Our university group is fitting out its teaching and rehabilitation laboratories, where students wear a sensor glove and need a machine that copies their gestures. We are tendering for a servo-driven five-finger robotic hand, a right hand on its own bench stand with a nodding wrist.

1. Each of the five digits moves on its own command. The hand must open, point, make a fist and pinch between thumb and index finger with at least 1 N.
2. The wrist nods at least 50° either way from upright, and covers 60° in 0.3 s when empty. A finger closes in 0.3 s.
3. It carries 0.5 kg at any nod angle, as a round object from a 20 mm tube to a 66 mm drinks can. Held upright for an hour in a 25 °C room, no drive may pass 60 °C.
4. It runs from our 6 V, 10 A bench supplies with XT30 plugs, at 15 W mean. Gestures arrive by serial cable.
5. It stands free on a bench while nodding with its load, and also bolts to our optical tables (M6 threads on a 25 mm grid).
6. Limits: footprint 220 x 270 mm, height 460 mm with the hand open, mass 1.5 kg.
7. A stop control cuts all drives and is reached without putting an arm in the hand's path.
8. Use is ten hours a week in term, and joints stay tight for three years. Our technicians replace any digit or drive with hand tools within an hour. Drives must be obtainable from more than one maker.
9. We expect 300 a year, at no more than €900 each delivered.
10. Bidders should be a small-machine builder with turning, milling, sheet-metal work, printing and electronic assembly, and with suppliers for moulding, casting, coating, rubber and cables.

---

**What half a kilogram asks of the wrist**

I design for 60° of nod, to have room beyond the 50° asked. A 40 mm round lies about 109 mm above the nod axis and 50 mm in front of it, so it asks 4.9 N × (0.109 × 0.87 + 0.050 × 0.5) = 0.59 N m. The hand itself adds about 0.27 N m. I take a third of stall as what a hobby servo can hold. A 14 g micro servo then gives 0.11 N m and is out. A standard-size servo with 2.6 N m stall gives 0.87 N m, which just covers 0.86 but not the 0.96 that a 66 mm can asks. I therefore take one with 3.0 N m, which gives 1.0.

A geared motor with an encoder would hold more, but six such drives would take much of €900. Hobby servos in the two common case sizes come from many makers, which the tender also wants.

**Fourteen joints, five motors**

A motor in every finger joint means fourteen motors, most of them out in the fingers. Tendons need only five, but they stretch, and return springs use up torque. I choose rigid links. One micro servo turns each root through a drawbar, an L-link folds the middle segment as the root turns, and an S-link folds the fingertip. The thumb has two joints and needs no S-link.

The horn is 8 mm and the root's lever 12 mm, so about 120° of servo gives 75° of root. Mean rated root torque is 0.34 × 1.6 / 3 = 0.18 N m, and the stroke takes 120 / 600 = 0.2 s. Near the fist the ratio rises to about 3. A stalled servo then puts 1.0 N m on the root and about 85 N of push in the L-link, which is that link's worst load.

**A palm built around four motors**

The four finger servos stand side by side at 12.5 mm pitch in one window of a 2.5 mm 6061 chassis, staggered in height. They enter from the palm side, spline first, so no lead has to pass the window. Their horns and drawbars run behind, under a back cover with two folded wings. The thumb's servo lies across the bottom in a slot open toward the wrist.

**A ledge instead of stronger fingers**

Four fingertips together press with only about 5 N at rated torque, an estimate still to be tested. Squeezing 0.5 kg against a flat palm would rely on friction alone. I therefore fold the palm plate out into a ledge at the heel of the hand, leaning 25° toward the fingers. It reaches about 39 mm beyond the pad's face, past the middle of a 66 mm can. The fingers draw the load into the groove, and rubber faces both sides.

Limp fingers would let the load fall out. Slots near the palm plate's top edge and in the ledge therefore take a 12 mm hook-and-loop strap, 300 mm long, which runs over the load and under the fingers. It comes in the box and is worn only with a load, as it would lie in the way of a fist.

**A thumb that meets the index finger**

The thumb's root is fanned 40° and rolled 13° toward the palm, and its tip is bent 80° across the index finger's path. With the roots at 56° and 57° the two caps meet nearly square. The price is that the paths cross, so the controller must hold the thumb aside while the index finger passes.

**Joints that stay tight**

A screw thread running in a sheet hole would wear loose. Each pivot is a reamed 4 mm hole on a turned brass sleeve of 3.96 mm. The sleeve is 0.15 mm longer than the piece it carries, so the screw clamps the sleeve and leaves the joint free.

**Sheet metal at 300 a year**

A mould at some €8,000, spread over three years' 900 hands, costs €9 for each shape, and there would be a dozen shapes. Milling every plate costs machine time. Plates, links and brackets are therefore laser-cut aluminium, mostly 2 mm 5052, folded where needed. Pivot holes are finished afterwards in jigs, for a true bore and because folding would spoil their alignment. Only the digit supports, which need thickness, are milled.

**Holding the hand up**

The wrist servo's case nods with the hand in a folded cradle. Its disc is screwed to one cheek of a U-bracket, and a flanged 3 x 8 x 4 bearing carries the other side. Hanging the hand from the servo's output alone would load the servo's own bearings with every sideways push.

The bracket stands on a 20 mm stainless tube with 0.6 mm wall. If the wrist stalls while throwing the load from upright, the tube's foot sees about 6.3 N m, or 6,300 / 172 mm³ = 37 MPa. The nod axis stands 182 mm above the bench, so a hand that sinks to the servo's end pin, 95° from upright, stays clear of it.

**A base that does not tip**

Reaching 350°/s in 0.1 s takes 61 rad/s². Starting back from upright, load and hand then tip the robot about its front feet with about 1.5 N m. Feet under a 120 x 150 mm housing would right it with only 1.0 N m. A 190 x 240 mm floor puts the feet 220 mm apart, which gives 1.85 kg × 9.81 × 0.099 m = 1.8 N m. The housing is steel because an aluminium one would be 0.3 kg lighter and leave about 1.5 N m, with no margin.

The floor has four bolt positions at 150 x 200 mm, on the 25 mm grid. Under each, an aluminium bush takes the bolt's preload past the rubber feet.

**Heat, leads and the stop**

A load at rest is held with 0.22 A a finger: 4 × 0.22 × 6 = 5.3 W. A soft thermal pad joins the finger servos to the palm plate, which becomes their heat sink. At an estimated 0.19 W/K they settle 28 K above the room. A thermistor sits between the two inner servos.

The hand's leads leave at the lower palm corner in one wrap, are tied to a stay on the base, and pass a grommet to the controller. The stay keeps their pull off the plugs. The wrist's lead has its own tie and grommet. The stop is a rocker in the base's side wall, and it feeds the servos only, so the controller stays alive. With the plug pulled, a loaded hand would drop. A relay on the controller board therefore lets go when the supply fails and grounds the servos' feed, as the stop switch does.

**Assembly and repair**

Stand, wrist and hand are built separately, and each digit is finished on the bench. A finger then drops into its notch and takes two screws. Drawbar lengths are set with the digits half bent. The palm plate goes on after the leads, and the floor closes the base last. To change a digit's servo, the technician takes off the palm plate, frees the hand from the back cover, opens the base and reopens the cable wrap.

**Check against the brief**

*Gestures and pinch:* five separate drives, met. The pinch is estimated at 1.2 N and is to be tested.

*Speed and travel:* the nod is 60° each way, met. 60 / 350 + 0.1 = 0.27 s for the nod and 0.2 s for a finger come from servo ratings and are to be tested.

*Payload:* not shown yet. The can asks most, at the full 60°: 4.9 × (0.127 × 0.87 + 0.062 × 0.5) + 0.27 = 0.96 N m against 3.0 / 3 = 1.0 rated. A 2.6 N m servo would be 0.09 N m short. The 4% left hangs on my guess of a third of stall, so the servo's continuous torque must be known before release, and a stronger one taken if it is too low. That hold is to be tested. At the holding current a 20 mm tube is gripped with hardly any margin, to be tested; if it slips, the current must rise and the heat be worked out again.

*Temperature:* 53 °C estimated for the finger servos; they and the wrist servo are to be tested.

*Supply:* holding at rated wrist torque takes 5.3 + 7.4 + 0.3 = 13 W, and the relay 0.2 W more; the mean in use, with moves at full grip, is to be tested against 15 W. All six servos at stall draw 5 × 1.2 + 3.7 = 9.7 A. The XT30 inlet and the serial port are provided.

*Standing and bolting:* free standing holds by calculation with a 40 mm round started from upright, 1.8 against 1.5 N m, for 0.1 s ramps. A 66 mm can, or a stop from full speed, leaves almost no margin and is to be tested; harder moves need the bolts. Unless it is told that the hand is empty, the controller keeps to 175°/s with the same ramps, which halves the 1.5 N m to 0.75 and softens a sudden stop. The grid is met.

*Size and mass:* 190 x 240 mm and about 412 mm high, against 220 x 270 and 460 mm, met. I budgeted 1.19 kg; adding up the pieces gives about 1.35 kg, over my budget but inside 1.5 kg.

*Stop:* met; the rocker cuts all six servos and sits 60 mm from the middle, while the hand reaches about 40 mm on that side. There is no brake, however. After a stop the loaded hand sinks to its end pin, and through the relay it does so with the plug pulled too. The fingers go limp in both cases, and the strap keeps the load in the groove, as it does if a tube slips. The sinking with the plug pulled and the strap's hold are to be tested. Someone's hand may be below, so we must ask the laboratory whether sinking is allowed; if not, the wrist needs a brake.

*Life and repair:* hand tools suffice, if spare servos are stocked with their leads cut and crimped, and the ring finger's with a thermistor bonded on; wear and the one-hour limit are to be tested. Drives are of common sizes, but two makers for each, with the same spline and torque, have still to be named.

*Price:* not costed, so €900 delivered is open until parts, assembly and freight are added up for 300 a year. Hobby servos, shared sheet parts and the absence of moulds serve it.

*Weak spots still open:* the L-link's eyes reach yield if a finger stalls fully in a fist. The controller eases a blocked servo back to a third of stall, but only after the peak, so the eyes, 6 mm wide and 2 mm thick, must be made stronger. The U-bracket's base twists by more than a degree when the wrist stalls; it needs thicker sheet or a stiffening plate, unless the buyer can live with that give.

design.py (build123d, millimetres) builds the pieces and their assembly, and ends with product, the parts list, where each made piece names the folder of its shop programs. Its other words: bodies: what moves as one, the first standing still; joins: how the copies of a body hold; joints: a tree, each at 0 in the pose drawn; flexible: thin and springy; loops: pins that close a linkage; order: each copy with the way it comes from, and how far; show: about six seconds of the product at work; yearly: how many are made in a year; spec: the ratings, loads, sizes and flows of such a product; drives: what moves each axis; tools: tool points with their payload; harnesses: wires and cables with their ends, holds and runs, cut to length. Part 1 of 2:

FILE: design.py
"""Five-finger servo hand on a nodding wrist and a post, with its controller in the base."""
import math
from collections import defaultdict

from build123d import *


NOD, NOD_TRAVEL = 10, 60
FINGER_FLEX, THUMB_FLEX, FLEX_TRAVEL = 48, 72, 75

# ---- Sheet and holes
T, BEND_R = 2, 2
COVER_T, CHASSIS_T = 1.5, 2.5
M2, M2_CLEAR, M2_SINK = 2, 2.2, 4.5
M3, M3_CLEAR = 3, 3.4
M2_LOOSE, M2_NUT_H = 2.4, 1.6
HUB_BORE, HUB_PCD, HUB_HOLE = 8, 14, 3.2  # hub pattern of standard servo brackets and 25T discs

# ---- Base and post
BASE_W, BASE_L, BASE_Y = 120, 150, 8
FLOOR_W, FLOOR_L, FLOOR_T = 190, 240, 3
BENCH_HOLES, M6_CLEAR = (150, 200), 6.6  # M6 on the 25 mm grid of a laboratory breadboard
FOOT_D, FOOT_H, FOOT_INSET = 12, 4, 10
WAIST_L, WAIST_DEPTH = 100, 10
BUSH_D, BUSH_SPIGOT, BUSH_HOLE, BUSH_SPIGOT_L = 14, 8.8, 9, 2.5  # bedded in 0.1 of epoxy
FOOT_SQUEEZE = 0.4  # bolted down, the feet give this much and the bushes land on the bench
BUSH_H = FOOT_H - FOOT_SQUEEZE
PILLAR_H, PILLAR_SPAN = 25, (76, 128)
FLOOR_GAP = 0.5
BASE_TOP = FOOT_H + FLOOR_T + PILLAR_H + T
BOARD_W, BOARD_L, BOARD_T, BOARD_AT = 50, 108, 1.6, (-32, 8)
BOARD_HOLES, BOARD_DROP = (34, 100), 10
HEADER_X, HEADER_Y, HEADER_PITCH = -15.8, 25, 12.5
PEG_D, PEG_AHEAD = 3, 4.32  # locking peg of the wrist's Micro-Fit 3.0 socket
CHANNELS = ["wrist", "thumb", "index", "middle", "ring", "little"]
INLET_Y, LINK_Y, PORT_Z = 30, -36, 17.5
INLET_PORT, LINK_PORT = (14, 8), (15, 8)
SWITCH_Y, SWITCH_Z, SWITCH_CUT = 56, 18, (19.4, 13.2)  # 19.2 x 13 cut-out of a 21 x 15 rocker switch, plus the coat
STAY_X, STAY_Y, STAY_H, STAY_W, STAY_MARGIN = 29, -13, 54, 12, 5
STAY_SCREWS = [(24, -22), (46, -22)]
GROMMET_HOLE, GROMMET_BORE, GROMMET_D, GROMMET_LIP = 16, 12, 21, 2  # passes one servo plug at a time
GROMMETS = [(STAY_X, 1), (6, -24)]  # both beside the board, so that nothing falls on it
POST_D, POST_WALL = 20, 0.6
POST_L = 114
PLUG_D, PLUG_L, PLUG_RIM, PILOT_D, PILOT_H = 18.6, 18, 1, 7.8, 1.5  # bedded in 0.1 of epoxy
PLUG_TAP = 7
SIDE_SCREW_DROP = 9.5
POST_TOP = BASE_TOP + POST_L + 2 * PLUG_RIM

# ---- Wrist: origin on the nod axis, in the middle of the U-bracket
U_W, STRAP_W, NOD_H, CHEEK_HOLE_Z = 56, 25, 32, 13
HUB_X, HUB_PITCH, THIRD_HUB_X = -1, 21, 9
CRADLE_Y, CRADLE_DEPTH, CRADLE_L, WALL_L = -14.5, 25.5, 58, 42
CRADLE_X0, CRADLE_X1, EAR_X, END_TAB_X1 = -12.5, 23.5, -8.5, 15.5
END_HOLE_D, END_HOLE_X, END_HOLE_PITCH, END_HOLE_SPAN = 4.5, 4.5, 10, 49
WALL_HOLE_Y, WALL_HOLE_SPAN = 3, 34
CRADLE_Z = HUB_PITCH / 2
FLANGE_Z, FLANGE_END_Y, FLANGE_HUB_Y = 44.5, 12, 0
BRACKET_Z0, NECK_Z1, PALM_HUB_Z = 10.5, 81.5, 71
BEARING_D, BEARING_W, BEARING_RIM_D, BEARING_RIM, INNER_RING_D = 8, 4, 9.5, 0.9, 4.6  # F693ZZ
BEARING_SEAT, SEAT_MOUTH = BEARING_D + 0.03, 8.6  # sliding fit, filled with retaining compound
AXLE_D, AXLE_L = 4.2, 4  # self-clinching standoff M3 that carries the inner ring
WASHER_D, WASHER_T = 7, 0.5  # ISO 7089 M3
DISC_D, DISC_T, DISC_HUB_D, DISC_H = 20, 2.5, 9, 5.5

# ---- Servos: ears' underside on z = 0, output on the z axis, lead at +x
MICRO = dict(length=22.8, width=12.2, ears=32.3, ear_t=2.5, holes=(27.8, 0), hole=2.2, up=6.8, down=15.9, axis=6.1,
             collar=11.6, collar_h=4, gear=5.6, crown=0, spline=4.8, teeth=21, spline_h=3, screw=M2)
STANDARD = dict(length=40.4, width=20, ears=54.5, ear_t=2.5, holes=(49.5, 10), hole=4.4, up=10, down=26.7, axis=10.1,
                collar=13, collar_h=1.6, gear=10, crown=1.2, spline=5.9, teeth=25, spline_h=3.8, screw=M3)
LEAD_RISE, WINDOW_PLAY, CROWN_STEP, CROWN_R = 4, 0.5, 2, 4
WINDOW_R = 1.25
HORN_R, HORN_T, HORN_TOP, HORN_HUB_D = 8, 2, 15, 7

# ---- Palm: origin under the finger roots' axes, at the height of the nod axis
PALM_Y = -1
COVER_Y, COVER_X, COVER_Z0, COVER_HALF, COVER_LEAN = -17, 1, 55.5, 26, 4.5
COVER_SIDE, COVER_PEAK = 61.5, (-14.5, 126.5)
WING_FROM, WING_L, WING_DEPTH = 33.5, 25, 21
COVER_SCREWS = [(-21.5, 112.5), (24, 108.5), (-22, 66), (18.5, 66)]
BACK_GAP, PALM_GAP = 20, 20
CHASSIS_Y = COVER_Y + COVER_T + BACK_GAP
SEAT_Y = CHASSIS_Y + CHASSIS_T
PAD_Y = SEAT_Y + PALM_GAP + COVER_T
CHASSIS_RIGHT = [(32, 72), (25.5, 66), (24, 58)]
CHASSIS_LEFT = [(-25, 58), (-26, 70.5), (-39.5, 75), (-46, 88.5), (-37.5, 97), (-32, 99)]
TAB_LEFT, TAB_RIGHT, TAB_END, TAB_Z, NOTCH_Z, NOTCH_W = -5, 10.5, 8, -9.5, -10.5, 6.3
PALM_PLATE = [(30, 117), (6, 125), (-27, 119), (-25, 99)]  # above the ledge
PALM_SCREWS = [(-14.5, 113), (19, 113), (-6, 81)]
PAD_T, PAD_INSET, PAD_HOLE = 2, 0.5, 5
# The palm plate is bent out into the heel of the hand, a ledge that leans toward the fingers and reaches past the middle of a 66 mm can.
LEDGE_Z, LEDGE_LEAN, LEDGE_L = 73, 25, 46
LEDGE_X0, LEDGE_X1, LEDGE_END_X1, LEDGE_R = -14, 27, 20, 5
LEDGE_BEND, LEDGE_SLOT_AT, LEDGE_SLOT = 4, 17.5, (22, 5.5)  # the flats begin beyond the bend; the slot passes the lower screw's driver
# A 12 x 300 hook-and-loop strap from the box is looped round the plate's top edge, runs over the load and is drawn tight through the ledge.
STRAP_X, STRAP_Z, STRAP_LEDGE_AT, STRAP_SLOT = 7, 115, 30, (14, 3)
GAP_PAD_T = 2  # soft 3 W/mK gap filler, squeezed to 1.6 between the finger servos and the palm plate
THERMISTOR, THERMISTOR_Y = (5, 3, 2), 18
TIE_SLOT_AT, TIE_SLOT = (20, 61.5), (4, 2.5)
# Each finger: root axis x and z, fan angle, and the height of its servo's output.
FINGERS = {"index": (-23, 130, -4, 83.5), "middle": (-6.5, 141, -1, 94.5), "ring": (10.5, 136, 1, 86.5), "little": (27.5, 125, 3, 78.5)}
SERVO_X0, SERVO_PITCH = -16.5, 12.5
THUMB_AT, THUMB_FAN, THUMB_ROLL, THUMB_PITCH = (-38.5, 24.5, 94.5), -40, 13, 10  # in a fist it lies over the closed index finger
THUMB_SERVO = (-8.5, 64.5)

# ---- Digits: x along the root axis, y toward the palm, z along the segment; arms are (radius, angle from z toward y)
ROOT_L, MIDDLE_L = 40, 26
TIP_CROOK, TIP_END, TIP_R, CAP_T = (-1, 11), (8.5, 14), 2.75, 0.6
THUMB_BEND_Z, THUMB_BLADE = 8, (9, 80)  # the blade is bent across the path of the index fingertip
ANCHOR, HEEL, LEVER = (10, 125), (9, -135), (12, -147)
TIP_ANCHOR, TIP_HEEL = (6, 125), (8.5, -135)
# Pivot screws come with a dry locking patch and take 0.2 N m, which puts 75 MPa on the plate under a sleeve's end.
PIVOT_D, SLEEVE_D, SLEEVE_BORE, END_PLAY = 4, 3.96, 2.1, 0.15
SLEEVE_L = T + END_PLAY
SHOULDER_D, RIM_T = 5, 0.5
RECESS_D, RECESS_H = SHOULDER_D + 0.1, 0.5  # locates the anchor spacer
EYE_R, HUB_R, LEVER_R, JOINT_R, LEVER_PLATE_R = 3, 3.5, 3.25, 4.25, 5
SIDE_END_R = 2.5
HEAD_DROP = 0.15  # sunk heads lie below the lever plate's inner face, which slides on the middle segment and the thumb's support
LEVER_SINK = M2_SINK + 2 * HEAD_DROP
SLEEVE_LEAD, LEAD_IN = 0.15, 0.5
SUPPORT_W, FOOT_T, FOOT_END, FOOT_SCREWS, RELIEF_D = 6, 5.5, -24.5, (-13.5, -22), 2.6
THUMB_POST, THUMB_SCREWS, THUMB_SCREW_X, THUMB_TAP = (1, -12), (-2, -9), -4, 3.6
ROOT_BENDS = (14, 31)  # the plates run parallel until they are past the support
KNUCKLE_X, BASE_X = (SLEEVE_L + T) / 2, (SUPPORT_W + END_PLAY + T) / 2  # mid-planes of the root plates
SHOULDER_L = 3.6
LINK_X = SUPPORT_W / 2 + SHOULDER_L + SLEEVE_L / 2
LINK_W, LINK_KNEE, LINK_BENDS = 3.6, (-4.8, 13.5), (18.5, 7)  # knee and bends, measured down from the heel
S_LINK_BOW = (2.2, 6)
BALL_D, BALL_NECK, BALL_SHORT, BALL_LONG = 4.8, 3, 2, 3
ROD_EYE_D, ROD_EYE_T, ROD_SHANK_D, ROD_END_L, ROD_THREAD_L = 6.4, 2.2, 3.2, 11, 6
ROD_L = 32  # short of the eyes' floors, so that each length can be set


# ---- Linkage geometry
def polar(radius, angle):
    return Vector(radius * math.sin(math.radians(angle)), radius * math.cos(math.radians(angle)))


def bearing_of(v):
    return math.degrees(math.atan2(v.X, v.Y))


def link_length(segment, anchor, heel):
    return (polar(segment, 0) + polar(*heel) - polar(*anchor)).length


def fold(flex, segment, anchor, heel):
    """Crossed four-bar: the next segment's angle to this one, and the link's angle, when this one turns by flex."""
    joint, link = polar(segment, flex), link_length(segment, anchor, heel)
    back = polar(*anchor) - joint
    arm = bearing_of(back) + math.degrees(math.acos((back.length ** 2 + heel[0] ** 2 - link ** 2) / (2 * back.length * heel[0])))
    return (arm - heel[1] - flex + 180) % 360 - 180, bearing_of(joint + polar(heel[0], arm) - polar(*anchor))


def on_side(x, point):
    return Vector(x, point.X, point.Y)


def spot(frame, *point):
    return (frame * Pos(*point)).position


def way(frame, *direction):
    return (spot(frame, *direction) - frame.position).normalized()


def servo_mid(s):
    return s["axis"] - s["length"] / 2


def spline_top(s):
    return s["up"] + s["collar_h"] + s["spline_h"]


def ear_holes(s):
    along, across = s["holes"]
    return sorted({(servo_mid(s) + i * along / 2, j * across / 2 + 0) for i in (-1, 1) for j in (-1, 1)})


def hub_holes(x=0, y=0):
    return [(x + i * HUB_PCD / 2, y + j * HUB_PCD / 2) for i, j in ((-1, 0), (1, 0), (0, -1), (0, 1))]


def corners(width, length, at=(0, 0)):
    return [(at[0] + i * width / 2, at[1] + j * length / 2) for i in (-1, 1) for j in (-1, 1)]


def header_y(channel):
    return HEADER_Y - CHANNELS.index(channel) * HEADER_PITCH


def facing(y):
    """Sketch plane across the palm at y, with x and z as its axes; a negative extrusion runs toward the palm."""
    return Plane.XZ.offset(-y)


LINK_L, S_LINK_L = link_length(ROOT_L, ANCHOR, HEEL), link_length(MIDDLE_L, TIP_ANCHOR, TIP_HEEL)
S_ANCHOR = polar(ROOT_L, 0) + polar(*TIP_ANCHOR)
FINGER_FRAMES = {name: Pos(x, 0, z) * Rot(Y=fan) for name, (x, z, fan, _) in FINGERS.items()}
THUMB_SEAT = Pos(THUMB_AT) * Rot(Y=THUMB_FAN)
THUMB_FRAME = THUMB_SEAT * Rot(Z=-THUMB_ROLL)
THUMB_RISE = THUMB_AT[1] - SEAT_Y
THUMB_ANCHOR = (ANCHOR[0], ANCHOR[1] + THUMB_PITCH)
# The finger servos go in from the palm side, spline first, and the thumb's slides in from the wrist: no lead passes a window.
SERVO_FRAMES = {name: Plane((SERVO_X0 + k * SERVO_PITCH, SEAT_Y + MICRO["ear_t"], row[3]), (0, 0, -1), (0, -1, 0)).location
                for k, (name, row) in enumerate(FINGERS.items())}
SERVO_FRAMES["thumb"] = Plane((THUMB_SERVO[0], SEAT_Y, THUMB_SERVO[1]), (-1, 0, 0), (0, 1, 0)).location
PILLARS = corners(*PILLAR_SPAN, (0, BASE_Y))
BENCH_BOLTS = corners(*BENCH_HOLES, (0, BASE_Y))
BOARD_SCREWS = corners(*BOARD_HOLES, BOARD_AT)
STAY_TIE_Z = STAY_H - STAY_W / 2
FINGER_END = Pos(0, *TIP_CROOK) * Rot(X=-TIP_END[1])
THUMB_END = Pos(0, 0, THUMB_BEND_Z) * Rot(Y=THUMB_BLADE[1]) * Pos(0, 0, THUMB_BLADE[0])


# ---- Sketches that several pieces share
def arm_sketch(a, ra, b, rb):
    """Two round ends and their common tangents."""
    a, b = Vector(a), Vector(b)
    along, spread = bearing_of(b - a), math.degrees(math.acos((ra - rb) / (b - a).length))
    a1, a2, b1, b2 = (c + polar(r, along + s * spread) for c, r in ((a, ra), (b, rb)) for s in (1, -1))
    with BuildSketch(mode=Mode.PRIVATE) as arm:
        with BuildLine():
            Line(a1, b1)
            ThreePointArc(b1, b + polar(rb, along), b2)
            Line(b2, a2)
            ThreePointArc(a2, a - polar(ra, along), a1)
        make_face()
    return arm.sketch


def bent_section(points, t=T, r=BEND_R):
    """Section of a bent sheet through the corners of its mid-line: r inside and r + t outside each bend."""
    points = [Vector(p) for p in points]
    runs = [(b - a).normalized() for a, b in zip(points, points[1:])]
    normals = [Vector(-d.Y, d.X) for d in runs]
    mitres = [normals[0], *[(m + n) / (1 + m.dot(n)) for m, n in zip(normals, normals[1:])], normals[-1]]
    sides = {s: [p + m * (s * t / 2) for p, m in zip(points, mitres)] for s in (1, -1)}
    with BuildSketch(mode=Mode.PRIVATE) as section:
        Polygon(*sides[-1], *sides[1][::-1], align=None)
        for k, (d, e) in enumerate(zip(runs, runs[1:]), 1):
            for s in (1, -1):
                fillet(section.vertices().sort_by_distance(sides[s][k])[0], r if s * d.cross(e).Z > 0 else r + t)
    return section.sketch


def rounded_polygon(points, radii):
    with BuildSketch(mode=Mode.PRIVATE) as plate:
        with BuildLine():
            Polyline(*points, close=True)
        make_face()
        for point, radius in zip(points, radii):
            if radius:
                fillet(plate.vertices().sort_by_distance(Vector(point))[0], radius)
    return plate.sketch


def link_sketch(points):
    """A cranked strap with an eye at each end."""
    with BuildSketch(mode=Mode.PRIVATE) as link:
        add(bent_section(points, LINK_W, 2 * LINK_W))
        with Locations(points[0], points[-1]):
            Circle(EYE_R)
            Circle(PIVOT_D / 2, mode=Mode.SUBTRACT)
    return link.sketch


def hub_sketch(x=0, y=0, bore=HUB_BORE):
    with BuildSketch(mode=Mode.PRIVATE) as hub:
        with Locations((x, y)):
            Circle(bore / 2)
        with Locations(*hub_holes(x, y)):
            Circle(HUB_HOLE / 2)
    return hub.sketch


def spline_sketch(s):
    with BuildSketch(mode=Mode.PRIVATE) as spline:
        Polygon(*[polar(s["spline"] / 2 - 0.25 * (k % 2), -180 * k / s["teeth"]) for k in range(2 * s["teeth"])], align=None)
    return spline.sketch


def root_section(side):
    return bent_section([(side * BASE_X, -ROOT_L / 2), (side * BASE_X, ROOT_BENDS[0]), (side * KNUCKLE_X, ROOT_BENDS[1]), (side * KNUCKLE_X, 1.5 * ROOT_L)])


def finger_support_sketch():
    back = SEAT_Y + FOOT_T
    outline = [(-HUB_R, HUB_R), (-HUB_R, -3), (2, NOTCH_Z), (SEAT_Y, NOTCH_Z), (SEAT_Y, FOOT_END), (back, FOOT_END), (back, -3), (CHASSIS_Y, HUB_R)]
    return rounded_polygon(outline, [HUB_R, 3, 2, 0, 0.5, 1, 3, 3])


def thumb_support_sketch():
    """The post runs on past the chassis here; its oblique sole is cut afterwards."""
    roll = math.radians(THUMB_ROLL)
    sole = -THUMB_RISE / math.cos(roll) - SUPPORT_W / 2 * math.tan(roll) - 0.5
    back = polar(*THUMB_ANCHOR).X + HUB_R
    top, bottom = THUMB_POST
    outline = [(-HUB_R, HUB_R), (-HUB_R - 4, top), (sole, top), (sole, bottom), (0, bottom), (back, NOTCH_Z), (back, -3), (HUB_R, HUB_R)]
    return rounded_polygon(outline, [HUB_R, 4, 0, 0, 3, 3, 3, 3])


# ---- Digits
def make_finger_support():
    with BuildPart() as support:
        with BuildSketch(Plane.YZ):
            add(finger_support_sketch())
            Circle(PIVOT_D / 2, mode=Mode.SUBTRACT)
            with Locations(polar(*ANCHOR)):
                Circle(M2 / 2, mode=Mode.SUBTRACT)
            with Locations((SEAT_Y, NOTCH_Z)):
                Circle(RELIEF_D / 2, mode=Mode.SUBTRACT)  # clears the chassis' edge
        extrude(amount=SUPPORT_W / 2, both=True)
        with Locations(Plane(on_side(SUPPORT_W / 2, polar(*ANCHOR)), z_dir=(1, 0, 0))):
            Hole(RECESS_D / 2, RECESS_H)
        with BuildSketch(facing(SEAT_Y)):
            with Locations(*[(0, z) for z in FOOT_SCREWS]):
                Circle(M2_LOOSE / 2)
        extrude(amount=-FOOT_T, mode=Mode.SUBTRACT)
    return support.part


THUMB_SOLE = Plane(Rot(Z=THUMB_ROLL) * facing(-THUMB_RISE).location)


def make_thumb_support():
    with BuildPart() as support:
        with BuildSketch(Plane.YZ):
            add(thumb_support_sketch())
            Circle(PIVOT_D / 2, mode=Mode.SUBTRACT)
            with Locations(polar(*THUMB_ANCHOR)):
                Circle(M2 / 2, mode=Mode.SUBTRACT)
        extrude(amount=SUPPORT_W / 2, both=True)
        with Locations(Plane(on_side(SUPPORT_W / 2, polar(*THUMB_ANCHOR)), z_dir=(1, 0, 0))):
            Hole(RECESS_D / 2, RECESS_H)
        split(bisect_by=THUMB_SOLE, keep=Keep.BOTTOM)
        with BuildSketch(THUMB_SOLE):
            with Locations(*[(THUMB_SCREW_X, z) for z in THUMB_SCREWS]):
                Circle(M2 / 2)
        extrude(amount=-THUMB_TAP, mode=Mode.SUBTRACT)
    return support.part


def make_lever_plate():
    with BuildPart() as plate:
        with BuildSketch(Plane.YZ):
            add(arm_sketch((0, 0), LEVER_PLATE_R, (0, ROOT_L), JOINT_R))
            add(arm_sketch((0, 0), LEVER_PLATE_R, polar(*LEVER), LEVER_R))
            add(arm_sketch((0, ROOT_L), JOINT_R, S_ANCHOR, LEVER_R))
            with Locations((0, 0), (0, ROOT_L)):
                Circle(M2_CLEAR / 2, mode=Mode.SUBTRACT)
        extrude(amount=-LINK_X)
        with BuildSketch(Plane.XZ):
            add(root_section(-1))
        extrude(amount=ROOT_L, both=True, mode=Mode.INTERSECT)
        with Locations(*[Plane(on_side(T / 2 - x, at), z_dir=(1, 0, 0)) for x, at in ((BASE_X, polar(*LEVER)), (KNUCKLE_X, S_ANCHOR))]):
            CounterSinkHole(M2_CLEAR / 2, LEVER_SINK / 2, counter_sink_angle=90)
    return plate.part


def make_side_plate():
    with BuildPart() as plate:
        with BuildSketch(Plane.YZ):
            add(arm_sketch((0, 0), HUB_R, (0, ROOT_L), SIDE_END_R))
            with Locations((0, 0), (0, ROOT_L)):
                Circle(M2_CLEAR / 2, mode=Mode.SUBTRACT)
        extrude(amount=LINK_X)
        with BuildSketch(Plane.XZ):
            add(root_section(1))
        extrude(amount=ROOT_L, both=True, mode=Mode.INTERSECT)
    return plate.part


def make_middle_segment():
    with BuildPart() as segment:
        with BuildSketch(Plane.YZ):
            add(arm_sketch((0, 0), JOINT_R, (0, MIDDLE_L), HUB_R))
            add(arm_sketch((0, 0), JOINT_R, polar(*HEEL), EYE_R))
            Circle(PIVOT_D / 2, mode=Mode.SUBTRACT)
            with Locations(polar(*HEEL)):
                Circle(M2 / 2, mode=Mode.SUBTRACT)
            with Locations((0, MIDDLE_L)):
                Circle(M2_CLEAR / 2, mode=Mode.SUBTRACT)
        extrude(amount=T / 2, both=True)
    return segment.part


def tail_sketch(heel):
    with BuildSketch(mode=Mode.PRIVATE) as tail:
        add(arm_sketch((0, 0), JOINT_R, polar(*heel), EYE_R))
        with Locations(polar(*heel)):
            Circle(M2 / 2, mode=Mode.SUBTRACT)
    return tail.sketch


def end_sketch(grown=0):
    """The tapered end of every digit, which takes the cap."""
    return arm_sketch((0, 0), JOINT_R + grown, (0, TIP_END[0]), TIP_R + grown)


def make_fingertip():
    with BuildPart() as tip:
        with BuildSketch(Plane.YZ):
            add(tail_sketch(TIP_HEEL))
            add(arm_sketch((0, 0), JOINT_R, TIP_CROOK, JOINT_R))
            with Locations(TIP_CROOK):
                add(end_sketch(), rotation=-TIP_END[1])
            Circle(PIVOT_D / 2, mode=Mode.SUBTRACT)
        extrude(amount=T / 2, both=True)
    return tip.part


def make_thumb_tip():
    with BuildPart() as tip:
        with BuildSketch(Plane.XZ):
            add(bent_section([(0, 0), (0, THUMB_BEND_Z), flat(THUMB_END.position)]))
        extrude(amount=JOINT_R, both=True)
        for plane, sketch in ((Plane.YZ, tail_sketch(HEEL)), (Plane(THUMB_END * Plane.YZ.location), end_sketch())):
            with BuildSketch(plane):
                add(sketch)
            extrude(amount=T / 2, both=True)
        with Locations(Plane.YZ):
            Hole(PIVOT_D / 2)
    return tip.part


def make_l_link():
    lower, upper = (LINK_L - drop for drop in LINK_BENDS)
    with BuildPart() as link:
        with BuildSketch(Plane.YZ):
            add(link_sketch([(0, 0), (LINK_KNEE[0], LINK_L - LINK_KNEE[1]), (0, LINK_L)]))
        extrude(amount=LINK_X + T)
        with BuildSketch(Plane.XZ):
            add(bent_section([(LINK_X, -2 * EYE_R), (LINK_X, lower), (KNUCKLE_X, upper), (KNUCKLE_X, LINK_L + 2 * EYE_R)]))
        extrude(amount=LINK_L, both=True, mode=Mode.INTERSECT)
    return link.part


def make_s_link():
    bow, inset = S_LINK_BOW
    with BuildPart() as link:
        with BuildSketch(Plane.YZ):
            add(link_sketch([(0, 0), (bow, inset), (-bow / 2, S_LINK_L - inset), (0, S_LINK_L)]))
        extrude(amount=T / 2, both=True)
    return link.part


def sleeve(length, outside=SLEEVE_D):
    with BuildPart() as tube:
        with BuildSketch():
            Circle(outside / 2)
            Circle(SLEEVE_BORE / 2, mode=Mode.SUBTRACT)
        extrude(amount=length)
        chamfer(tube.edges().filter_by(GeomType.CIRCLE).group_by(SortBy.RADIUS)[-1].sort_by(Axis.Z)[-1], SLEEVE_LEAD)
    return tube.part


def make_knuckle_sleeve():
    return sleeve(SLEEVE_L)


def make_root_sleeve():
    return sleeve(SUPPORT_W + END_PLAY)


def make_pivot_sleeve():  # drops into the eye, which its rim then keeps on
    with BuildPart() as pivot:
        add(sleeve(RIM_T + SLEEVE_L))
        with BuildSketch():
            Circle(SHOULDER_D / 2)
            Circle(SLEEVE_BORE / 2, mode=Mode.SUBTRACT)
        extrude(amount=RIM_T)
    return pivot.part


def make_anchor_spacer():
    return sleeve(SHOULDER_L + RECESS_H, SHOULDER_D)


# ---- Palm
def cover_edge(side, along):
    return Vector(COVER_X + side * COVER_HALF, COVER_Z0) + polar(along, side * COVER_LEAN)


def make_back_cover():
    outline = [cover_edge(-1, 0), cover_edge(1, 0), cover_edge(1, COVER_SIDE), COVER_PEAK, cover_edge(-1, COVER_SIDE)]
    with BuildPart() as cover:
        with BuildSketch(facing(COVER_Y)):
            add(rounded_polygon(outline, [5, 5, 3, 8, 4]))
            with Locations(*COVER_SCREWS):
                Circle(M2_LOOSE / 2, mode=Mode.SUBTRACT)
            with Locations(*hub_holes(HUB_X, PALM_HUB_Z)[:3]):
                Circle(M3_CLEAR / 2, mode=Mode.SUBTRACT)
        extrude(amount=-COVER_T)
        for side in (-1, 1):  # wings that guard the horns and drawbars
            start, along, out = cover_edge(side, WING_FROM), polar(1, side * COVER_LEAN), side * 1.5 * COVER_T
            with BuildSketch(Plane((start.X, COVER_Y, start.Y), (along.Y, 0, -along.X), (along.X, 0, along.Y))):
                add(bent_section([(-side, COVER_T / 2), (out, COVER_T / 2), (out, WING_DEPTH)], COVER_T, COVER_T))
            extrude(amount=WING_L)
    return cover.part


def flat(point):
    return point.X, point.Z


def servo_centre(name):
    return flat(spot(SERVO_FRAMES[name], servo_mid(MICRO), 0, 0))


def servo_block_sketch():
    """The four staggered finger servos with their play, rounded at every corner."""
    with BuildSketch(mode=Mode.PRIVATE) as block:
        with Locations(*map(servo_centre, FINGERS)):
            Rectangle(MICRO["width"] + WINDOW_PLAY, MICRO["length"] + WINDOW_PLAY)
        fillet(block.vertices(), WINDOW_R)
    return block.sketch


def make_chassis():
    top = []
    for name, frame in FINGER_FRAMES.items():  # a tab for each finger, notched for its support
        edge = [(TAB_LEFT, TAB_Z), (-NOTCH_W / 2, TAB_Z), (-NOTCH_W / 2, NOTCH_Z), (NOTCH_W / 2, NOTCH_Z), (NOTCH_W / 2, TAB_Z),
                (TAB_END if name == "little" else TAB_RIGHT, TAB_Z)]
        top += [flat(spot(frame, x, 0, z)) for x, z in edge]
    rim = CHASSIS_RIGHT + CHASSIS_LEFT
    with BuildPart() as chassis:
        with BuildSketch(facing(CHASSIS_Y)):
            add(rounded_polygon((top + rim)[::-1], [3] * len(rim)))
            add(servo_block_sketch(), mode=Mode.SUBTRACT)  # servo windows
            with Locations(*[flat(spot(frame, *hole)) for frame in SERVO_FRAMES.values() for hole in ear_holes(MICRO)]):
                Circle(M2 / 2, mode=Mode.SUBTRACT)
            with Locations(servo_centre("thumb")):  # open toward the wrist
                RectangleRounded(MICRO["length"] + WINDOW_PLAY, MICRO["width"] + WINDOW_PLAY, WINDOW_R, mode=Mode.SUBTRACT)
                Rectangle(MICRO["length"] + WINDOW_PLAY, MICRO["width"], align=(Align.CENTER, Align.MAX), mode=Mode.SUBTRACT)
            with Locations(*[flat(spot(frame, 0, 0, z)) for frame in FINGER_FRAMES.values() for z in FOOT_SCREWS]):
                Circle(M2 / 2, mode=Mode.SUBTRACT)
            with Locations(*PALM_SCREWS, *[flat(spot(THUMB_SEAT, THUMB_SCREW_X, 0, z)) for z in THUMB_SCREWS]):
                Circle(M2_LOOSE / 2, mode=Mode.SUBTRACT)
            with Locations(TIE_SLOT_AT):
                SlotOverall(*TIE_SLOT, mode=Mode.SUBTRACT)
        extrude(amount=-CHASSIS_T)
        with Locations(*[Plane((x, SEAT_Y, z), z_dir=(0, 1, 0)) for x, z in COVER_SCREWS]):
            CounterSinkHole(M2_CLEAR / 2, M2_SINK / 2, counter_sink_angle=90)
    return chassis.part


LEDGE_ROOT = Vector(PAD_Y - COVER_T / 2, LEDGE_Z)
LEDGE_PLANE = Plane(Pos(on_side(0, LEDGE_ROOT)) * Rot(X=LEDGE_LEAN))


def palm_sketch():
    return rounded_polygon([(LEDGE_X0, LEDGE_Z + LEDGE_BEND), (LEDGE_X1, LEDGE_Z + LEDGE_BEND), *PALM_PLATE], [0, 0, 4, 8, 4, 8])


def ledge_sketch(inset=0):
    near, far = LEDGE_BEND + inset, LEDGE_L - inset
    outline = [(LEDGE_X0 + inset, near), (LEDGE_X1 - inset, near), (LEDGE_END_X1 - inset, far), (LEDGE_X0 + inset, far)]
    with BuildSketch(mode=Mode.PRIVATE) as ledge:
        add(rounded_polygon(outline, [0, 0, LEDGE_R - inset, LEDGE_R - inset]))
        with Locations((PALM_SCREWS[-1][0], LEDGE_SLOT_AT)):
            SlotOverall(*LEDGE_SLOT, rotation=90, mode=Mode.SUBTRACT)
        with Locations((STRAP_X, STRAP_LEDGE_AT)):
            SlotOverall(*STRAP_SLOT, mode=Mode.SUBTRACT)
    return ledge.sketch


def make_palm_plate():
    with BuildPart() as plate:
        with BuildSketch(facing(SEAT_Y + PALM_GAP)):
            add(palm_sketch())
            with Locations(*PALM_SCREWS):
                Circle(M2_LOOSE / 2, mode=Mode.SUBTRACT)
            with Locations((STRAP_X, STRAP_Z)):
                SlotOverall(*STRAP_SLOT, mode=Mode.SUBTRACT)
        extrude(amount=-COVER_T)
        with BuildSketch(Plane.YZ.offset(LEDGE_X0)):
            add(bent_section([LEDGE_ROOT + polar(LEDGE_BEND, 0), LEDGE_ROOT, LEDGE_ROOT + polar(LEDGE_BEND, 90 - LEDGE_LEAN)], COVER_T, COVER_T))
        extrude(amount=LEDGE_X1 - LEDGE_X0)
        with BuildSketch(LEDGE_PLANE):
            add(ledge_sketch())
        extrude(amount=COVER_T / 2, both=True)
    return plate.part


def make_palm_pad():  # stands above the screw heads
    with BuildPart() as pad:
        with BuildSketch(facing(PAD_Y)):
            add(palm_sketch())
            offset(amount=-PAD_INSET)
            with Locations(*PALM_SCREWS):
                Circle(PAD_HOLE / 2, mode=Mode.SUBTRACT)
            with Locations((STRAP_X, STRAP_Z)):
                SlotOverall(*STRAP_SLOT, mode=Mode.SUBTRACT)
        extrude(amount=-PAD_T)
    return pad.part


def make_palm_ledge():  # the closing fingers draw the load into the groove between this and the pad
    with BuildPart() as ledge:
        with BuildSketch(LEDGE_PLANE.offset(COVER_T / 2)):
            add(ledge_sketch(PAD_INSET))
        extrude(amount=PAD_T)
    return ledge.part


def make_thermal_pad():  # makes the palm plate and its ledge the finger servos' heat sink
    with BuildPart() as pad:
        with BuildSketch(facing(SEAT_Y + PALM_GAP)):
            add(servo_block_sketch())
            add(palm_sketch(), mode=Mode.INTERSECT)
        extrude(amount=GAP_PAD_T)
    return pad.part


# ---- Wrist
def l_bracket(face_y, end_z, hub_z):
    """A leg with its face at face_y, and a flange that ends on the plane where the two brackets meet."""
    mid_z = FLANGE_Z + math.copysign(T / 2, end_z - FLANGE_Z)
    with BuildPart() as bracket:
        with BuildSketch(Plane.YZ.offset(HUB_X)):
            add(bent_section([(face_y + T / 2, end_z), (face_y + T / 2, mid_z), (FLANGE_END_Y, mid_z)]))
        extrude(amount=STRAP_W / 2, both=True)
        fillet(bracket.edges().filter_by(Axis.Y).group_by(Axis.Z)[0 if end_z < FLANGE_Z else -1], 5)
        fillet(bracket.edges().filter_by(Axis.Z).group_by(Axis.Y)[-1], 3)
        with BuildSketch(facing(face_y)):
            add(hub_sketch(HUB_X, hub_z))
        extrude(amount=-T, mode=Mode.SUBTRACT)
        with BuildSketch(Plane.XY.offset(mid_z)):
            add(hub_sketch(HUB_X, FLANGE_HUB_Y))
        extrude(amount=T / 2, both=True, mode=Mode.SUBTRACT)
    return bracket.part


NECK_Y = PALM_Y + COVER_Y + COVER_T


def make_neck_bracket():
    return l_bracket(NECK_Y, NECK_Z1, PALM_HUB_Z)


def make_wrist_bracket():
    """Bolted flat on the cradle's upper hub, right in front of the nod servo: a fixed joint, not a second axis."""
    return l_bracket(CRADLE_Y - T, BRACKET_Z0, HUB_PITCH)


WRIST_SERVO = Plane((EAR_X, 0, 0), (0, 0, -1), (-1, 0, 0)).location


def make_cradle():
    mid_y, end_y, bend = CRADLE_Y + T / 2, CRADLE_Y + CRADLE_DEPTH, T + BEND_R
    tab_l = (CRADLE_L - WALL_L) / 2
    with BuildPart() as cradle:
        with BuildSketch(Plane.XY.offset(CRADLE_Z)):  # floor and bearing wall
            add(bent_section([(CRADLE_X0, mid_y), (CRADLE_X1 - T / 2, mid_y), (CRADLE_X1 - T / 2, end_y)]))
        extrude(amount=WALL_L / 2, both=True)
        with BuildSketch(facing(CRADLE_Y)):  # reliefs beside the ear tabs
            with Locations(*[(EAR_X, CRADLE_Z + s * (WALL_L - T) / 2) for s in (-1, 1)]):
                Rectangle(2 * bend + T / 2, T)
        extrude(amount=-T, mode=Mode.SUBTRACT)
        fillet(cradle.edges().filter_by(Axis.Y).group_by(Axis.X)[0], 2)
        for s in (-1, 1):  # end tabs, each bent up into an ear tab
            with BuildSketch(Plane.XY.offset(CRADLE_Z + s * (WALL_L + tab_l) / 2)):
                add(bent_section([(EAR_X + T / 2, end_y), (EAR_X + T / 2, mid_y), (END_TAB_X1, mid_y)]))
            extrude(amount=tab_l / 2, both=True)
        fillet(cradle.edges().filter_by(Axis.X).group_by(Axis.Y)[-1], 2)
        fillet([e for e in cradle.edges().filter_by(Axis.Y) if abs(e.center().X - END_TAB_X1) < 0.1 and abs(e.center().Z - CRADLE_Z) > WALL_L / 2 + 1], 2)
        with BuildSketch(facing(CRADLE_Y)):
            for hub in ((HUB_X, 0), (HUB_X, HUB_PITCH), (THIRD_HUB_X, CRADLE_Z)):
                add(hub_sketch(*hub))
            with Locations(*corners(END_HOLE_PITCH, END_HOLE_SPAN, (END_HOLE_X, CRADLE_Z))):
                Circle(END_HOLE_D / 2)
        extrude(amount=-T, mode=Mode.SUBTRACT)
        with BuildSketch(Plane(WRIST_SERVO)):  # ear holes of a standard servo, 49.5 x 10
            with Locations(*ear_holes(STANDARD)):
                Circle(M3_CLEAR / 2)
        extrude(amount=-T, mode=Mode.SUBTRACT)
        with BuildSketch(Plane.YZ.offset(CRADLE_X1)):
            Circle(AXLE_D / 2)
            with Locations(*[(WALL_HOLE_Y, CRADLE_Z + s * WALL_HOLE_SPAN / 2) for s in (-1, 1)]):
                Circle(M2_LOOSE / 2)
        extrude(amount=-T, mode=Mode.SUBTRACT)
    return cradle.part


def make_u_bracket():
    x = (U_W - T) / 2
    with BuildPart() as bracket:
        with BuildSketch(Plane.XZ):
            add(bent_section([(-x, NOD_H), (-x, T / 2), (x, T / 2), (x, NOD_H)]))
        extrude(amount=STRAP_W / 2, both=True)
        with BuildSketch(Plane.YZ.offset(-x), Plane.YZ.offset(x)):
            with Locations((0, NOD_H)):
                Circle(STRAP_W / 2)
        extrude(amount=T / 2, both=True)
        with BuildSketch(Plane.YZ):
            add(hub_sketch(0, NOD_H, BEARING_SEAT))
            with Locations((0, CHEEK_HOLE_Z)):
                Circle(HUB_HOLE / 2)
        extrude(amount=U_W, both=True, mode=Mode.SUBTRACT)
        extrude(hub_sketch(), amount=T, mode=Mode.SUBTRACT)
        with Locations(*[Plane((side * U_W / 2, 0, NOD_H), z_dir=(side, 0, 0)) for side in (-1, 1)]):
            CounterSinkHole(BEARING_SEAT / 2, SEAT_MOUTH / 2, T, counter_sink_angle=90)
    return bracket.part


# ---- Post and base
def make_post():
    with BuildPart() as post:
        with BuildSketch():
            Circle(POST_D / 2)
            Circle(POST_D / 2 - POST_WALL, mode=Mode.SUBTRACT)
        extrude(amount=POST_L)
        with BuildSketch(Plane.YZ):
            with Locations((0, SIDE_SCREW_DROP - PLUG_RIM), (0, POST_L + PLUG_RIM - SIDE_SCREW_DROP)):
                Circle(HUB_HOLE / 2)
        extrude(amount=POST_D, both=True, mode=Mode.SUBTRACT)
    return post.part


PLUG_PROFILE = [(PLUG_D / 2 - LEAD_IN, -PLUG_L), (PLUG_D / 2, LEAD_IN - PLUG_L), (PLUG_D / 2, -PLUG_RIM), (POST_D / 2, -PLUG_RIM),
                (POST_D / 2, 0), (PILOT_D / 2, 0), (PILOT_D / 2, PILOT_H - LEAD_IN), (PILOT_D / 2 - LEAD_IN, PILOT_H)]


def make_post_plug():
    with BuildPart() as plug:
        with BuildSketch(Plane.XZ):
            Polygon((0, -PLUG_L), *PLUG_PROFILE, (0, PILOT_H), align=None)
        revolve(axis=Axis.Z)
        with BuildSketch():
            with Locations(*hub_holes()[2:]):
                Circle(M3 / 2)
        extrude(amount=-PLUG_TAP, mode=Mode.SUBTRACT)
        with BuildSketch(Plane.YZ):
            with Locations((0, -SIDE_SCREW_DROP)):
                Circle(M3 / 2)
        extrude(amount=POST_D, both=True, mode=Mode.SUBTRACT)
    return plug.part


def make_base_shell():
    bend, mid_z, hem_z = T + BEND_R, BASE_TOP - T / 2, FOOT_H + FLOOR_T + FLOOR_GAP
    with BuildPart() as shell:
        for plane, span, width in ((facing(BASE_Y), BASE_W, BASE_L), (Plane((0, BASE_Y, 0), (0, 1, 0), (1, 0, 0)), BASE_L, BASE_W)):
            half = (span - T) / 2
            with BuildSketch(plane):
                add(bent_section([(-half, hem_z), (-half, mid_z), (half, mid_z), (half, hem_z)]))
            extrude(amount=width / 2 - bend - T / 2, both=True)
        with BuildSketch(Plane.XY.offset(BASE_TOP)):
            Circle(HUB_BORE / 2)
            with Locations(*hub_holes()[2:], *PILLARS, *BOARD_SCREWS, *STAY_SCREWS):
                Circle(M3_CLEAR / 2)
            with Locations(*GROMMETS):
                Circle(GROMMET_HOLE / 2)
        extrude(amount=-T, mode=Mode.SUBTRACT)
        with BuildSketch(Plane.YZ.offset(-BASE_W / 2)):
            for y, port in ((INLET_Y, INLET_PORT), (LINK_Y, LINK_PORT)):
                with Locations((BOARD_AT[1] + y, PORT_Z)):
                    RectangleRounded(*port, 1)
        extrude(amount=T, mode=Mode.SUBTRACT)
        with BuildSketch(Plane.YZ.offset(BASE_W / 2)):  # the stop switch is reached from the side, clear of the hand's swing
            with Locations((SWITCH_Y, SWITCH_Z)):
                Rectangle(*SWITCH_CUT)
        extrude(amount=-T, mode=Mode.SUBTRACT)
    return shell.part


def make_base_floor():
    quarter = [(FLOOR_W / 2 - WAIST_DEPTH, WAIST_L / 2), (FLOOR_W / 2, WAIST_L / 2 + WAIST_DEPTH), (FLOOR_W / 2, FLOOR_L / 2)]
    side = [(x, -y) for x, y in quarter[::-1]] + quarter
    outline = side + [(-x, -y) for x, y in side]
    with BuildPart() as floor:
        with BuildSketch():
            with Locations((0, BASE_Y)):
                add(rounded_polygon(outline, [FOOT_INSET] * len(outline)))
            with Locations(*PILLARS):
                Circle(M3_CLEAR / 2, mode=Mode.SUBTRACT)
            with Locations(*BENCH_BOLTS):
                Circle(BUSH_HOLE / 2, mode=Mode.SUBTRACT)
        extrude(amount=FLOOR_T)
    return floor.part


BUSH_PROFILE = [(BUSH_SPIGOT / 2 - LEAD_IN, BUSH_SPIGOT_L), (BUSH_SPIGOT / 2, BUSH_SPIGOT_L - LEAD_IN), (BUSH_SPIGOT / 2, 0),
                (BUSH_D / 2, 0), (BUSH_D / 2, -BUSH_H)]


def make_bench_bush():  # carries an M6 bolt's preload from the floor to the bench
    with BuildPart() as bush:
        with BuildSketch(Plane.XZ):
            Polygon((0, -BUSH_H), *BUSH_PROFILE[::-1], (0, BUSH_SPIGOT_L), align=None)
        revolve(axis=Axis.Z)
        Hole(M6_CLEAR / 2)
    return bush.part


def make_cable_stay():  # takes the bundle's pull off the plugs
    (x0, y), (x1, _) = STAY_SCREWS
    x0, x1, wall = x0 - STAY_MARGIN, x1 + STAY_MARGIN, STAY_Y + T / 2
    outline = [(x0, 0), (x1, 0), (x1, STAY_W), (STAY_X + STAY_W / 2, STAY_H), (STAY_X - STAY_W / 2, STAY_H), (x0, STAY_W)]
    with BuildPart() as stay:
        with BuildSketch(Plane.YZ.offset(x0)):
            add(bent_section([(y - STAY_MARGIN, T / 2), (wall, T / 2), (wall, STAY_H)]))
        extrude(amount=x1 - x0)
        with BuildSketch(Plane.XZ):
            add(rounded_polygon(outline, [0, 0, 5, 3, 3, 0]))
            with Locations(*[(STAY_X + side * STAY_W / 4, STAY_TIE_Z) for side in (-1, 1)]):
                SlotOverall(*TIE_SLOT, rotation=90, mode=Mode.SUBTRACT)
        extrude(amount=STAY_H, mode=Mode.INTERSECT)
        with Locations(*STAY_SCREWS):
            Hole(M3_CLEAR / 2)
    return stay.part


def make_controller_board():
    with BuildPart() as board:
        with BuildSketch():
            Rectangle(BOARD_W, BOARD_L)
            with Locations(*corners(*BOARD_HOLES)):
                Circle(HUB_HOLE / 2, mode=Mode.SUBTRACT)
            with Locations((HEADER_X - PEG_AHEAD, header_y("wrist"))):
                Circle(PEG_D / 2, mode=Mode.SUBTRACT)
        extrude(amount=BOARD_T)
    return board.part


# ---- Bought parts
UP = (Align.CENTER, Align.CENTER, Align.MIN)
DOWN = (Align.CENTER, Align.CENTER, Align.MAX)


def make_servo_case(s):
    mid = servo_mid(s)
    with BuildPart() as case:
        with BuildSketch(Plane.XY.offset(-s["down"])):
            with Locations((mid, 0)):
                RectangleRounded(s["length"], s["width"], 1)
        extrude(amount=s["down"] + s["up"])
        with BuildSketch(Plane.XY.offset(s["up"] / 2), Plane.XY.offset(-0.6 * s["down"])):  # seams of lid and floor
            with Locations((mid, 0)):
                Rectangle(s["length"] + 1, s["width"] + 1)
                RectangleRounded(s["length"] - 0.5, s["width"] - 0.5, 0.75, mode=Mode.SUBTRACT)
        extrude(amount=0.25, mode=Mode.SUBTRACT)
        with BuildSketch():
            with Locations((mid, 0)):
                RectangleRounded(s["ears"], s["width"], 1)
            with Locations(*ear_holes(s)):
                Circle(s["hole"] / 2, mode=Mode.SUBTRACT)
            with Locations(*[(x + math.copysign(s["hole"], x), y) for x, y in ear_holes(s)]):  # slits out to the ears' ends
                Rectangle(2 * s["hole"], s["hole"] / 2, mode=Mode.SUBTRACT)
        extrude(amount=s["ear_t"])
        if s["crown"]:  # the lid rises over the gear train
            with BuildSketch(Plane.XY.offset(s["up"])):
                with Locations((mid + CROWN_STEP / 2, 0)):
                    RectangleRounded(s["length"] - CROWN_STEP - 1, s["width"] - 1, 2)
            extrude(amount=s["crown"], taper=35)
            top = s["up"] + s["crown"]
            with BuildSketch(Plane.XZ):  # and is rounded off at the output's end
                with Locations((s["axis"] - CROWN_R, top - CROWN_R)):
                    Rectangle(CROWN_R, CROWN_R, align=Align.MIN)
                    Circle(CROWN_R, mode=Mode.SUBTRACT)
            extrude(amount=s["width"], both=True, mode=Mode.SUBTRACT)
        with BuildSketch(Plane.XY.offset(s["up"])):
            Circle(s["collar"] / 2)
            with Locations((-s["collar"] / 2 - 0.15 * s["gear"], 0)):
                Circle(s["gear"] / 2)
        extrude(amount=s["collar_h"])
        with Locations((0, 0, s["up"] + s["collar_h"])):
            Cylinder(s["spline"] / 2 + 0.05, 2, align=DOWN, mode=Mode.SUBTRACT)
    return case.part

def make_servo_output(s):
    with BuildPart() as output:
        with Locations((0, 0, s["up"] + s["collar_h"])):
            Cylinder(s["spline"] / 2, 2, align=DOWN)
        with BuildSketch(Plane.XY.offset(spline_top(s))):
            add(spline_sketch(s))
        extrude(amount=-s["spline_h"])
        with Locations((0, 0, spline_top(s))):
            Hole(s["screw"] / 2, s["spline_h"] + 1)
    return output.part


def make_horn():
    with BuildPart() as horn:
        with BuildSketch(Plane.XY.offset(HORN_TOP)):
            add(arm_sketch((0, 0), HORN_HUB_D / 2, (HORN_R, 0), 2.2))
            with Locations((HORN_R, 0)):
                Circle(M2 / 2, mode=Mode.SUBTRACT)
        extrude(amount=-HORN_T)
        with Locations((0, 0, HORN_TOP)):
            Cylinder(HORN_HUB_D / 2, 3.7, align=DOWN)
            Hole(M2_CLEAR / 2)
        with BuildSketch(Plane.XY.offset(spline_top(MICRO))):
            add(spline_sketch(MICRO))
        extrude(amount=-MICRO["spline_h"], mode=Mode.SUBTRACT)
    return horn.part


DISC_TOP = U_W / 2 - T + EAR_X


def make_disc():
    with BuildPart() as disc:
        with Locations((0, 0, DISC_TOP)):
            Cylinder(DISC_D / 2, DISC_T, align=DOWN)
            Cylinder(DISC_HUB_D / 2, DISC_H, align=DOWN)
            Hole(HUB_HOLE / 2)
            with Locations(*hub_holes()):
                Hole(M3 / 2)
        with BuildSketch(Plane.XY.offset(spline_top(STANDARD))):
            add(spline_sketch(STANDARD))
        extrude(amount=-STANDARD["spline_h"], mode=Mode.SUBTRACT)
    return disc.part


def make_ball():
    with BuildPart() as ball:
        Sphere(BALL_D / 2)
        with Locations((0, 0, -BALL_LONG)):
            Cylinder(BALL_NECK / 2, BALL_LONG + BALL_SHORT, align=UP)
        split(bisect_by=Plane.XY.offset(BALL_SHORT), keep=Keep.BOTTOM)
        Hole(SLEEVE_BORE / 2)
    return ball.part


def make_rod_end():
    with BuildPart() as end:
        with BuildSketch():
            Circle(ROD_EYE_D / 2)
            Rectangle(ROD_END_L / 2, ROD_SHANK_D - 0.4, align=(Align.MIN, Align.CENTER))
        extrude(amount=ROD_EYE_T / 2, both=True)
        with Locations(Plane.YZ.offset(ROD_END_L)):
            Cylinder(ROD_SHANK_D / 2, ROD_THREAD_L - 0.5, align=DOWN)
            Cylinder(M2 / 2, ROD_THREAD_L, align=DOWN, mode=Mode.SUBTRACT)
        Sphere(BALL_D / 2 + 0.03, mode=Mode.SUBTRACT)
    return end.part


def make_bearing_outer():
    with BuildPart() as ring:
        Cylinder(BEARING_D / 2, BEARING_W, align=DOWN)
        Cylinder(BEARING_RIM_D / 2, BEARING_RIM, align=DOWN)
        chamfer(ring.edges().sort_by(Axis.Z)[0], 0.3)
        CounterBoreHole(INNER_RING_D / 2 + 0.05, BEARING_D / 2 - 0.6, 0.3)  # the shield lies below the rings' faces
    return ring.part


def make_bearing_inner():
    with BuildPart() as ring:
        Cylinder(INNER_RING_D / 2, BEARING_W, align=DOWN)
        Hole(M3 / 2)
    return ring.part


def make_pan_screw(d, length):
    head_d, head_h = {M2: (4, 1.6), M3: (5.6, 2.4)}[d]
    with BuildPart() as screw:
        Cylinder(head_d / 2, head_h, align=UP)
        fillet(screw.edges().sort_by(Axis.Z)[-1], 0.55 * head_h)
        Cylinder(d / 2, length, align=DOWN)
        chamfer(screw.edges().sort_by(Axis.Z)[0], 0.12 * d)
        with BuildSketch(Plane.XZ, Plane.YZ):  # cross recess
            Polygon((-0.55 * d, head_h), (-0.15 * d, 0.3 * head_h), (0.15 * d, 0.3 * head_h), (0.55 * d, head_h), align=None)
        extrude(amount=0.12 * d, both=True, mode=Mode.SUBTRACT)
    return screw.part


def make_cap_screw(length):
    with BuildPart() as screw:
        Cylinder(2.75, M3, align=UP)
        Cylinder(M3 / 2, length, align=DOWN)
        chamfer([screw.edges().sort_by(Axis.Z)[k] for k in (0, -1)], 0.3)
        with BuildSketch(Plane.XY.offset(M3)):
            RegularPolygon(1.25, 6, major_radius=False)
        extrude(amount=-1.6, mode=Mode.SUBTRACT)
    return screw.part


def make_button_screw(length):
    head_d, head_h = 5.7, 1.65
    with BuildPart() as screw:
        Cylinder(head_d / 2, head_h, align=UP)
        fillet(screw.edges().sort_by(Axis.Z)[-1], 1.3)
        Cylinder(M3 / 2, length, align=DOWN)
        chamfer(screw.edges().sort_by(Axis.Z)[0], 0.3)
        with BuildSketch(Plane.XY.offset(head_h)):
            RegularPolygon(1, 6, major_radius=False)
        extrude(amount=-1, mode=Mode.SUBTRACT)
    return screw.part


def make_washer():
    with BuildPart() as washer:
        Cylinder(WASHER_D / 2, WASHER_T, align=UP)
        Hole(HUB_HOLE / 2)
    return washer.part


def make_sunk_screw(length):
    with BuildPart() as screw:
        Cone(M2 / 2, 2.24, 1.24, align=DOWN)
        Cylinder(M2 / 2, length, align=DOWN)
        with BuildSketch():
            RegularPolygon(0.65, 6, major_radius=False)
        extrude(amount=-0.9, mode=Mode.SUBTRACT)
    return screw.part


def make_hexagon(d, height, collar=0):
    """Nut or standoff; a locknut has a collar for its nylon ring."""
    flats = {M2: 4, M3: 5.5}[d]
    with BuildPart() as hexagon:
        Cylinder(0.6 * flats, height, align=UP)
        chamfer(hexagon.edges().filter_by(GeomType.CIRCLE), 0.11 * flats)
        with BuildSketch():
            RegularPolygon(flats / 2, 6, major_radius=False)
        extrude(amount=height, mode=Mode.INTERSECT)
        if collar:
            with Locations((0, 0, height)):
                Cone(0.47 * flats, 0.4 * flats, collar, align=UP)
        Hole(d / 2)
    return hexagon.part


def make_axle():
    with BuildPart() as axle:
        Cylinder(AXLE_D / 2, AXLE_L, align=UP)
        Hole(M3 / 2)
    return axle.part


def make_tip_cap():
    """A round cap, as it sits stretched over a digit's flat end."""
    with BuildPart() as cap:
        with BuildSketch(Plane.YZ):
            add(end_sketch(CAP_T))
        extrude(amount=T / 2 + CAP_T, both=True)
        fillet(cap.faces().filter_by(Axis.X).edges(), CAP_T)
        with BuildSketch(Plane.YZ):
            add(end_sketch())
        extrude(amount=T / 2, both=True, mode=Mode.SUBTRACT)
        split(bisect_by=Plane.XY)
    return cap.part


def make_thermistor():
    with BuildPart() as head:
        Box(*THERMISTOR, align=(Align.MIN, Align.CENTER, Align.MIN))
        fillet(head.edges(), 0.4)
    return head.part


def make_grommet():
    with BuildPart() as grommet:
        with Locations((0, 0, GROMMET_LIP / 2), (0, 0, -T - GROMMET_LIP / 2)):
            Cylinder(GROMMET_D / 2, GROMMET_LIP)
        fillet(grommet.edges(), 0.4 * GROMMET_LIP)
        Cylinder(GROMMET_HOLE / 2, T, align=DOWN)
        Hole(GROMMET_BORE / 2)
    return grommet.part


def make_rod(length):
    with BuildPart() as rod:
        Cylinder(M2 / 2, length, align=DOWN)
    return rod.part


def make_foot():
    with BuildPart() as foot:
        Cone(FOOT_D / 2 - 1, FOOT_D / 2, FOOT_H, align=DOWN)
    return foot.part


SWITCH_DEPTH, SWITCH_TAB_L, SWITCH_TABS, ROCKER_TILT = 12.5, 7.5, (-7, 0, 7), 10


def make_switch_housing():
    with BuildPart() as housing:
        with BuildSketch():
            RectangleRounded(21, 15, 1)
        extrude(amount=2)
        Box(18.9, 12.7, SWITCH_DEPTH, align=DOWN)
        with BuildSketch(Plane.XZ):  # snap wedges
            Polygon((9.4, -1.2), (9.4, -8), (10.15, -2.9), align=None)
            mirror(about=Plane.YZ)
        extrude(amount=2.8, both=True)
        with Locations((0, 0, -4.6)):
            Box(16.9, 11.3, 8, align=UP, mode=Mode.SUBTRACT)
        with Locations(Location((0, 0, 1), (90, 0, 0))):
            Cylinder(0.65, 12.2, mode=Mode.SUBTRACT)
        with Locations(*[(x, 0, -SWITCH_DEPTH) for x in SWITCH_TABS]):
            Box(0.8, 4.8, SWITCH_TAB_L, align=DOWN)
    return housing.part


def make_switch_rocker():
    with BuildPart() as rocker:
        with BuildSketch(Plane.XZ):
            Circle(8.3)
            Polygon((0, 1.3), (-8.3, 2.8), (-8.3, -2), (8.3, -2), (8.3, 2.8), align=None, mode=Mode.INTERSECT)
        extrude(amount=5.5, both=True)
        Cylinder(0.6, 12.1, rotation=(90, 0, 0))
    return rocker.part


# ---- Where each copy stands, what it moves with, and when it goes in
PLACES, BODIES = defaultdict(list), defaultdict(list)
JOINTS, LOOPS, JOINS, DRIVES = [], [], [], []
PX, NX, PY, NY, PZ, NZ = (1, 0, 0), (-1, 0, 0), (0, 1, 0), (0, -1, 0), (0, 0, 1), (0, 0, -1)
WORLD = Location()
WRIST = Pos(0, 0, POST_TOP + NOD_H) * Rot(X=-NOD)
PALM = WRIST * Pos(0, PALM_Y, 0)


def place(piece, body, frame, at=None, axis=PZ):
    """Adds a copy at a frame, or at a point of it with its own z along axis; gives the copy's name."""
    PLACES[piece].append(frame if at is None else frame * Plane(at, PX if axis[2] else PZ, axis).location)
    BODIES[body].append(f"{piece}-{len(PLACES[piece])}")
    return BODIES[body][-1]


def step(copies, frame=WORLD, side=PZ, travel=20):
    return {"put": [copies] if isinstance(copies, str) else copies, "from": way(frame, *side), "travel": travel}


def fit(piece, body, frame, points, axis, travel=15):
    """One step of like parts that come in along their own axis."""
    return step([place(piece, body, frame, at, axis) for at in points], frame, axis, travel)


def hinge(name, on, moves, frame, axis=NX, **more):
    JOINTS.append({"name": name, "type": "hinge", "on": on, "moves": moves, "at": frame.position, "axis": way(frame, *axis), **more})


def pivot(body, frame, seat, side, screw="Pivot screw, thread lock"):
    """Steps for a sleeve that goes through an eye down to its seat, and for the screw that clamps it."""
    rim = Vector(seat) + Vector(side) * (SLEEVE_L + RIM_T)
    return [step(place("Pivot sleeve", body, frame, rim, tuple(-Vector(side))), frame, side), fit(screw, body, frame, [rim], side)]


def capped(tip, body, end):
    cap = place("Tip cap", body, end)
    JOINS.append([cap, tip, "glue"])
    return step(cap, end, PZ)
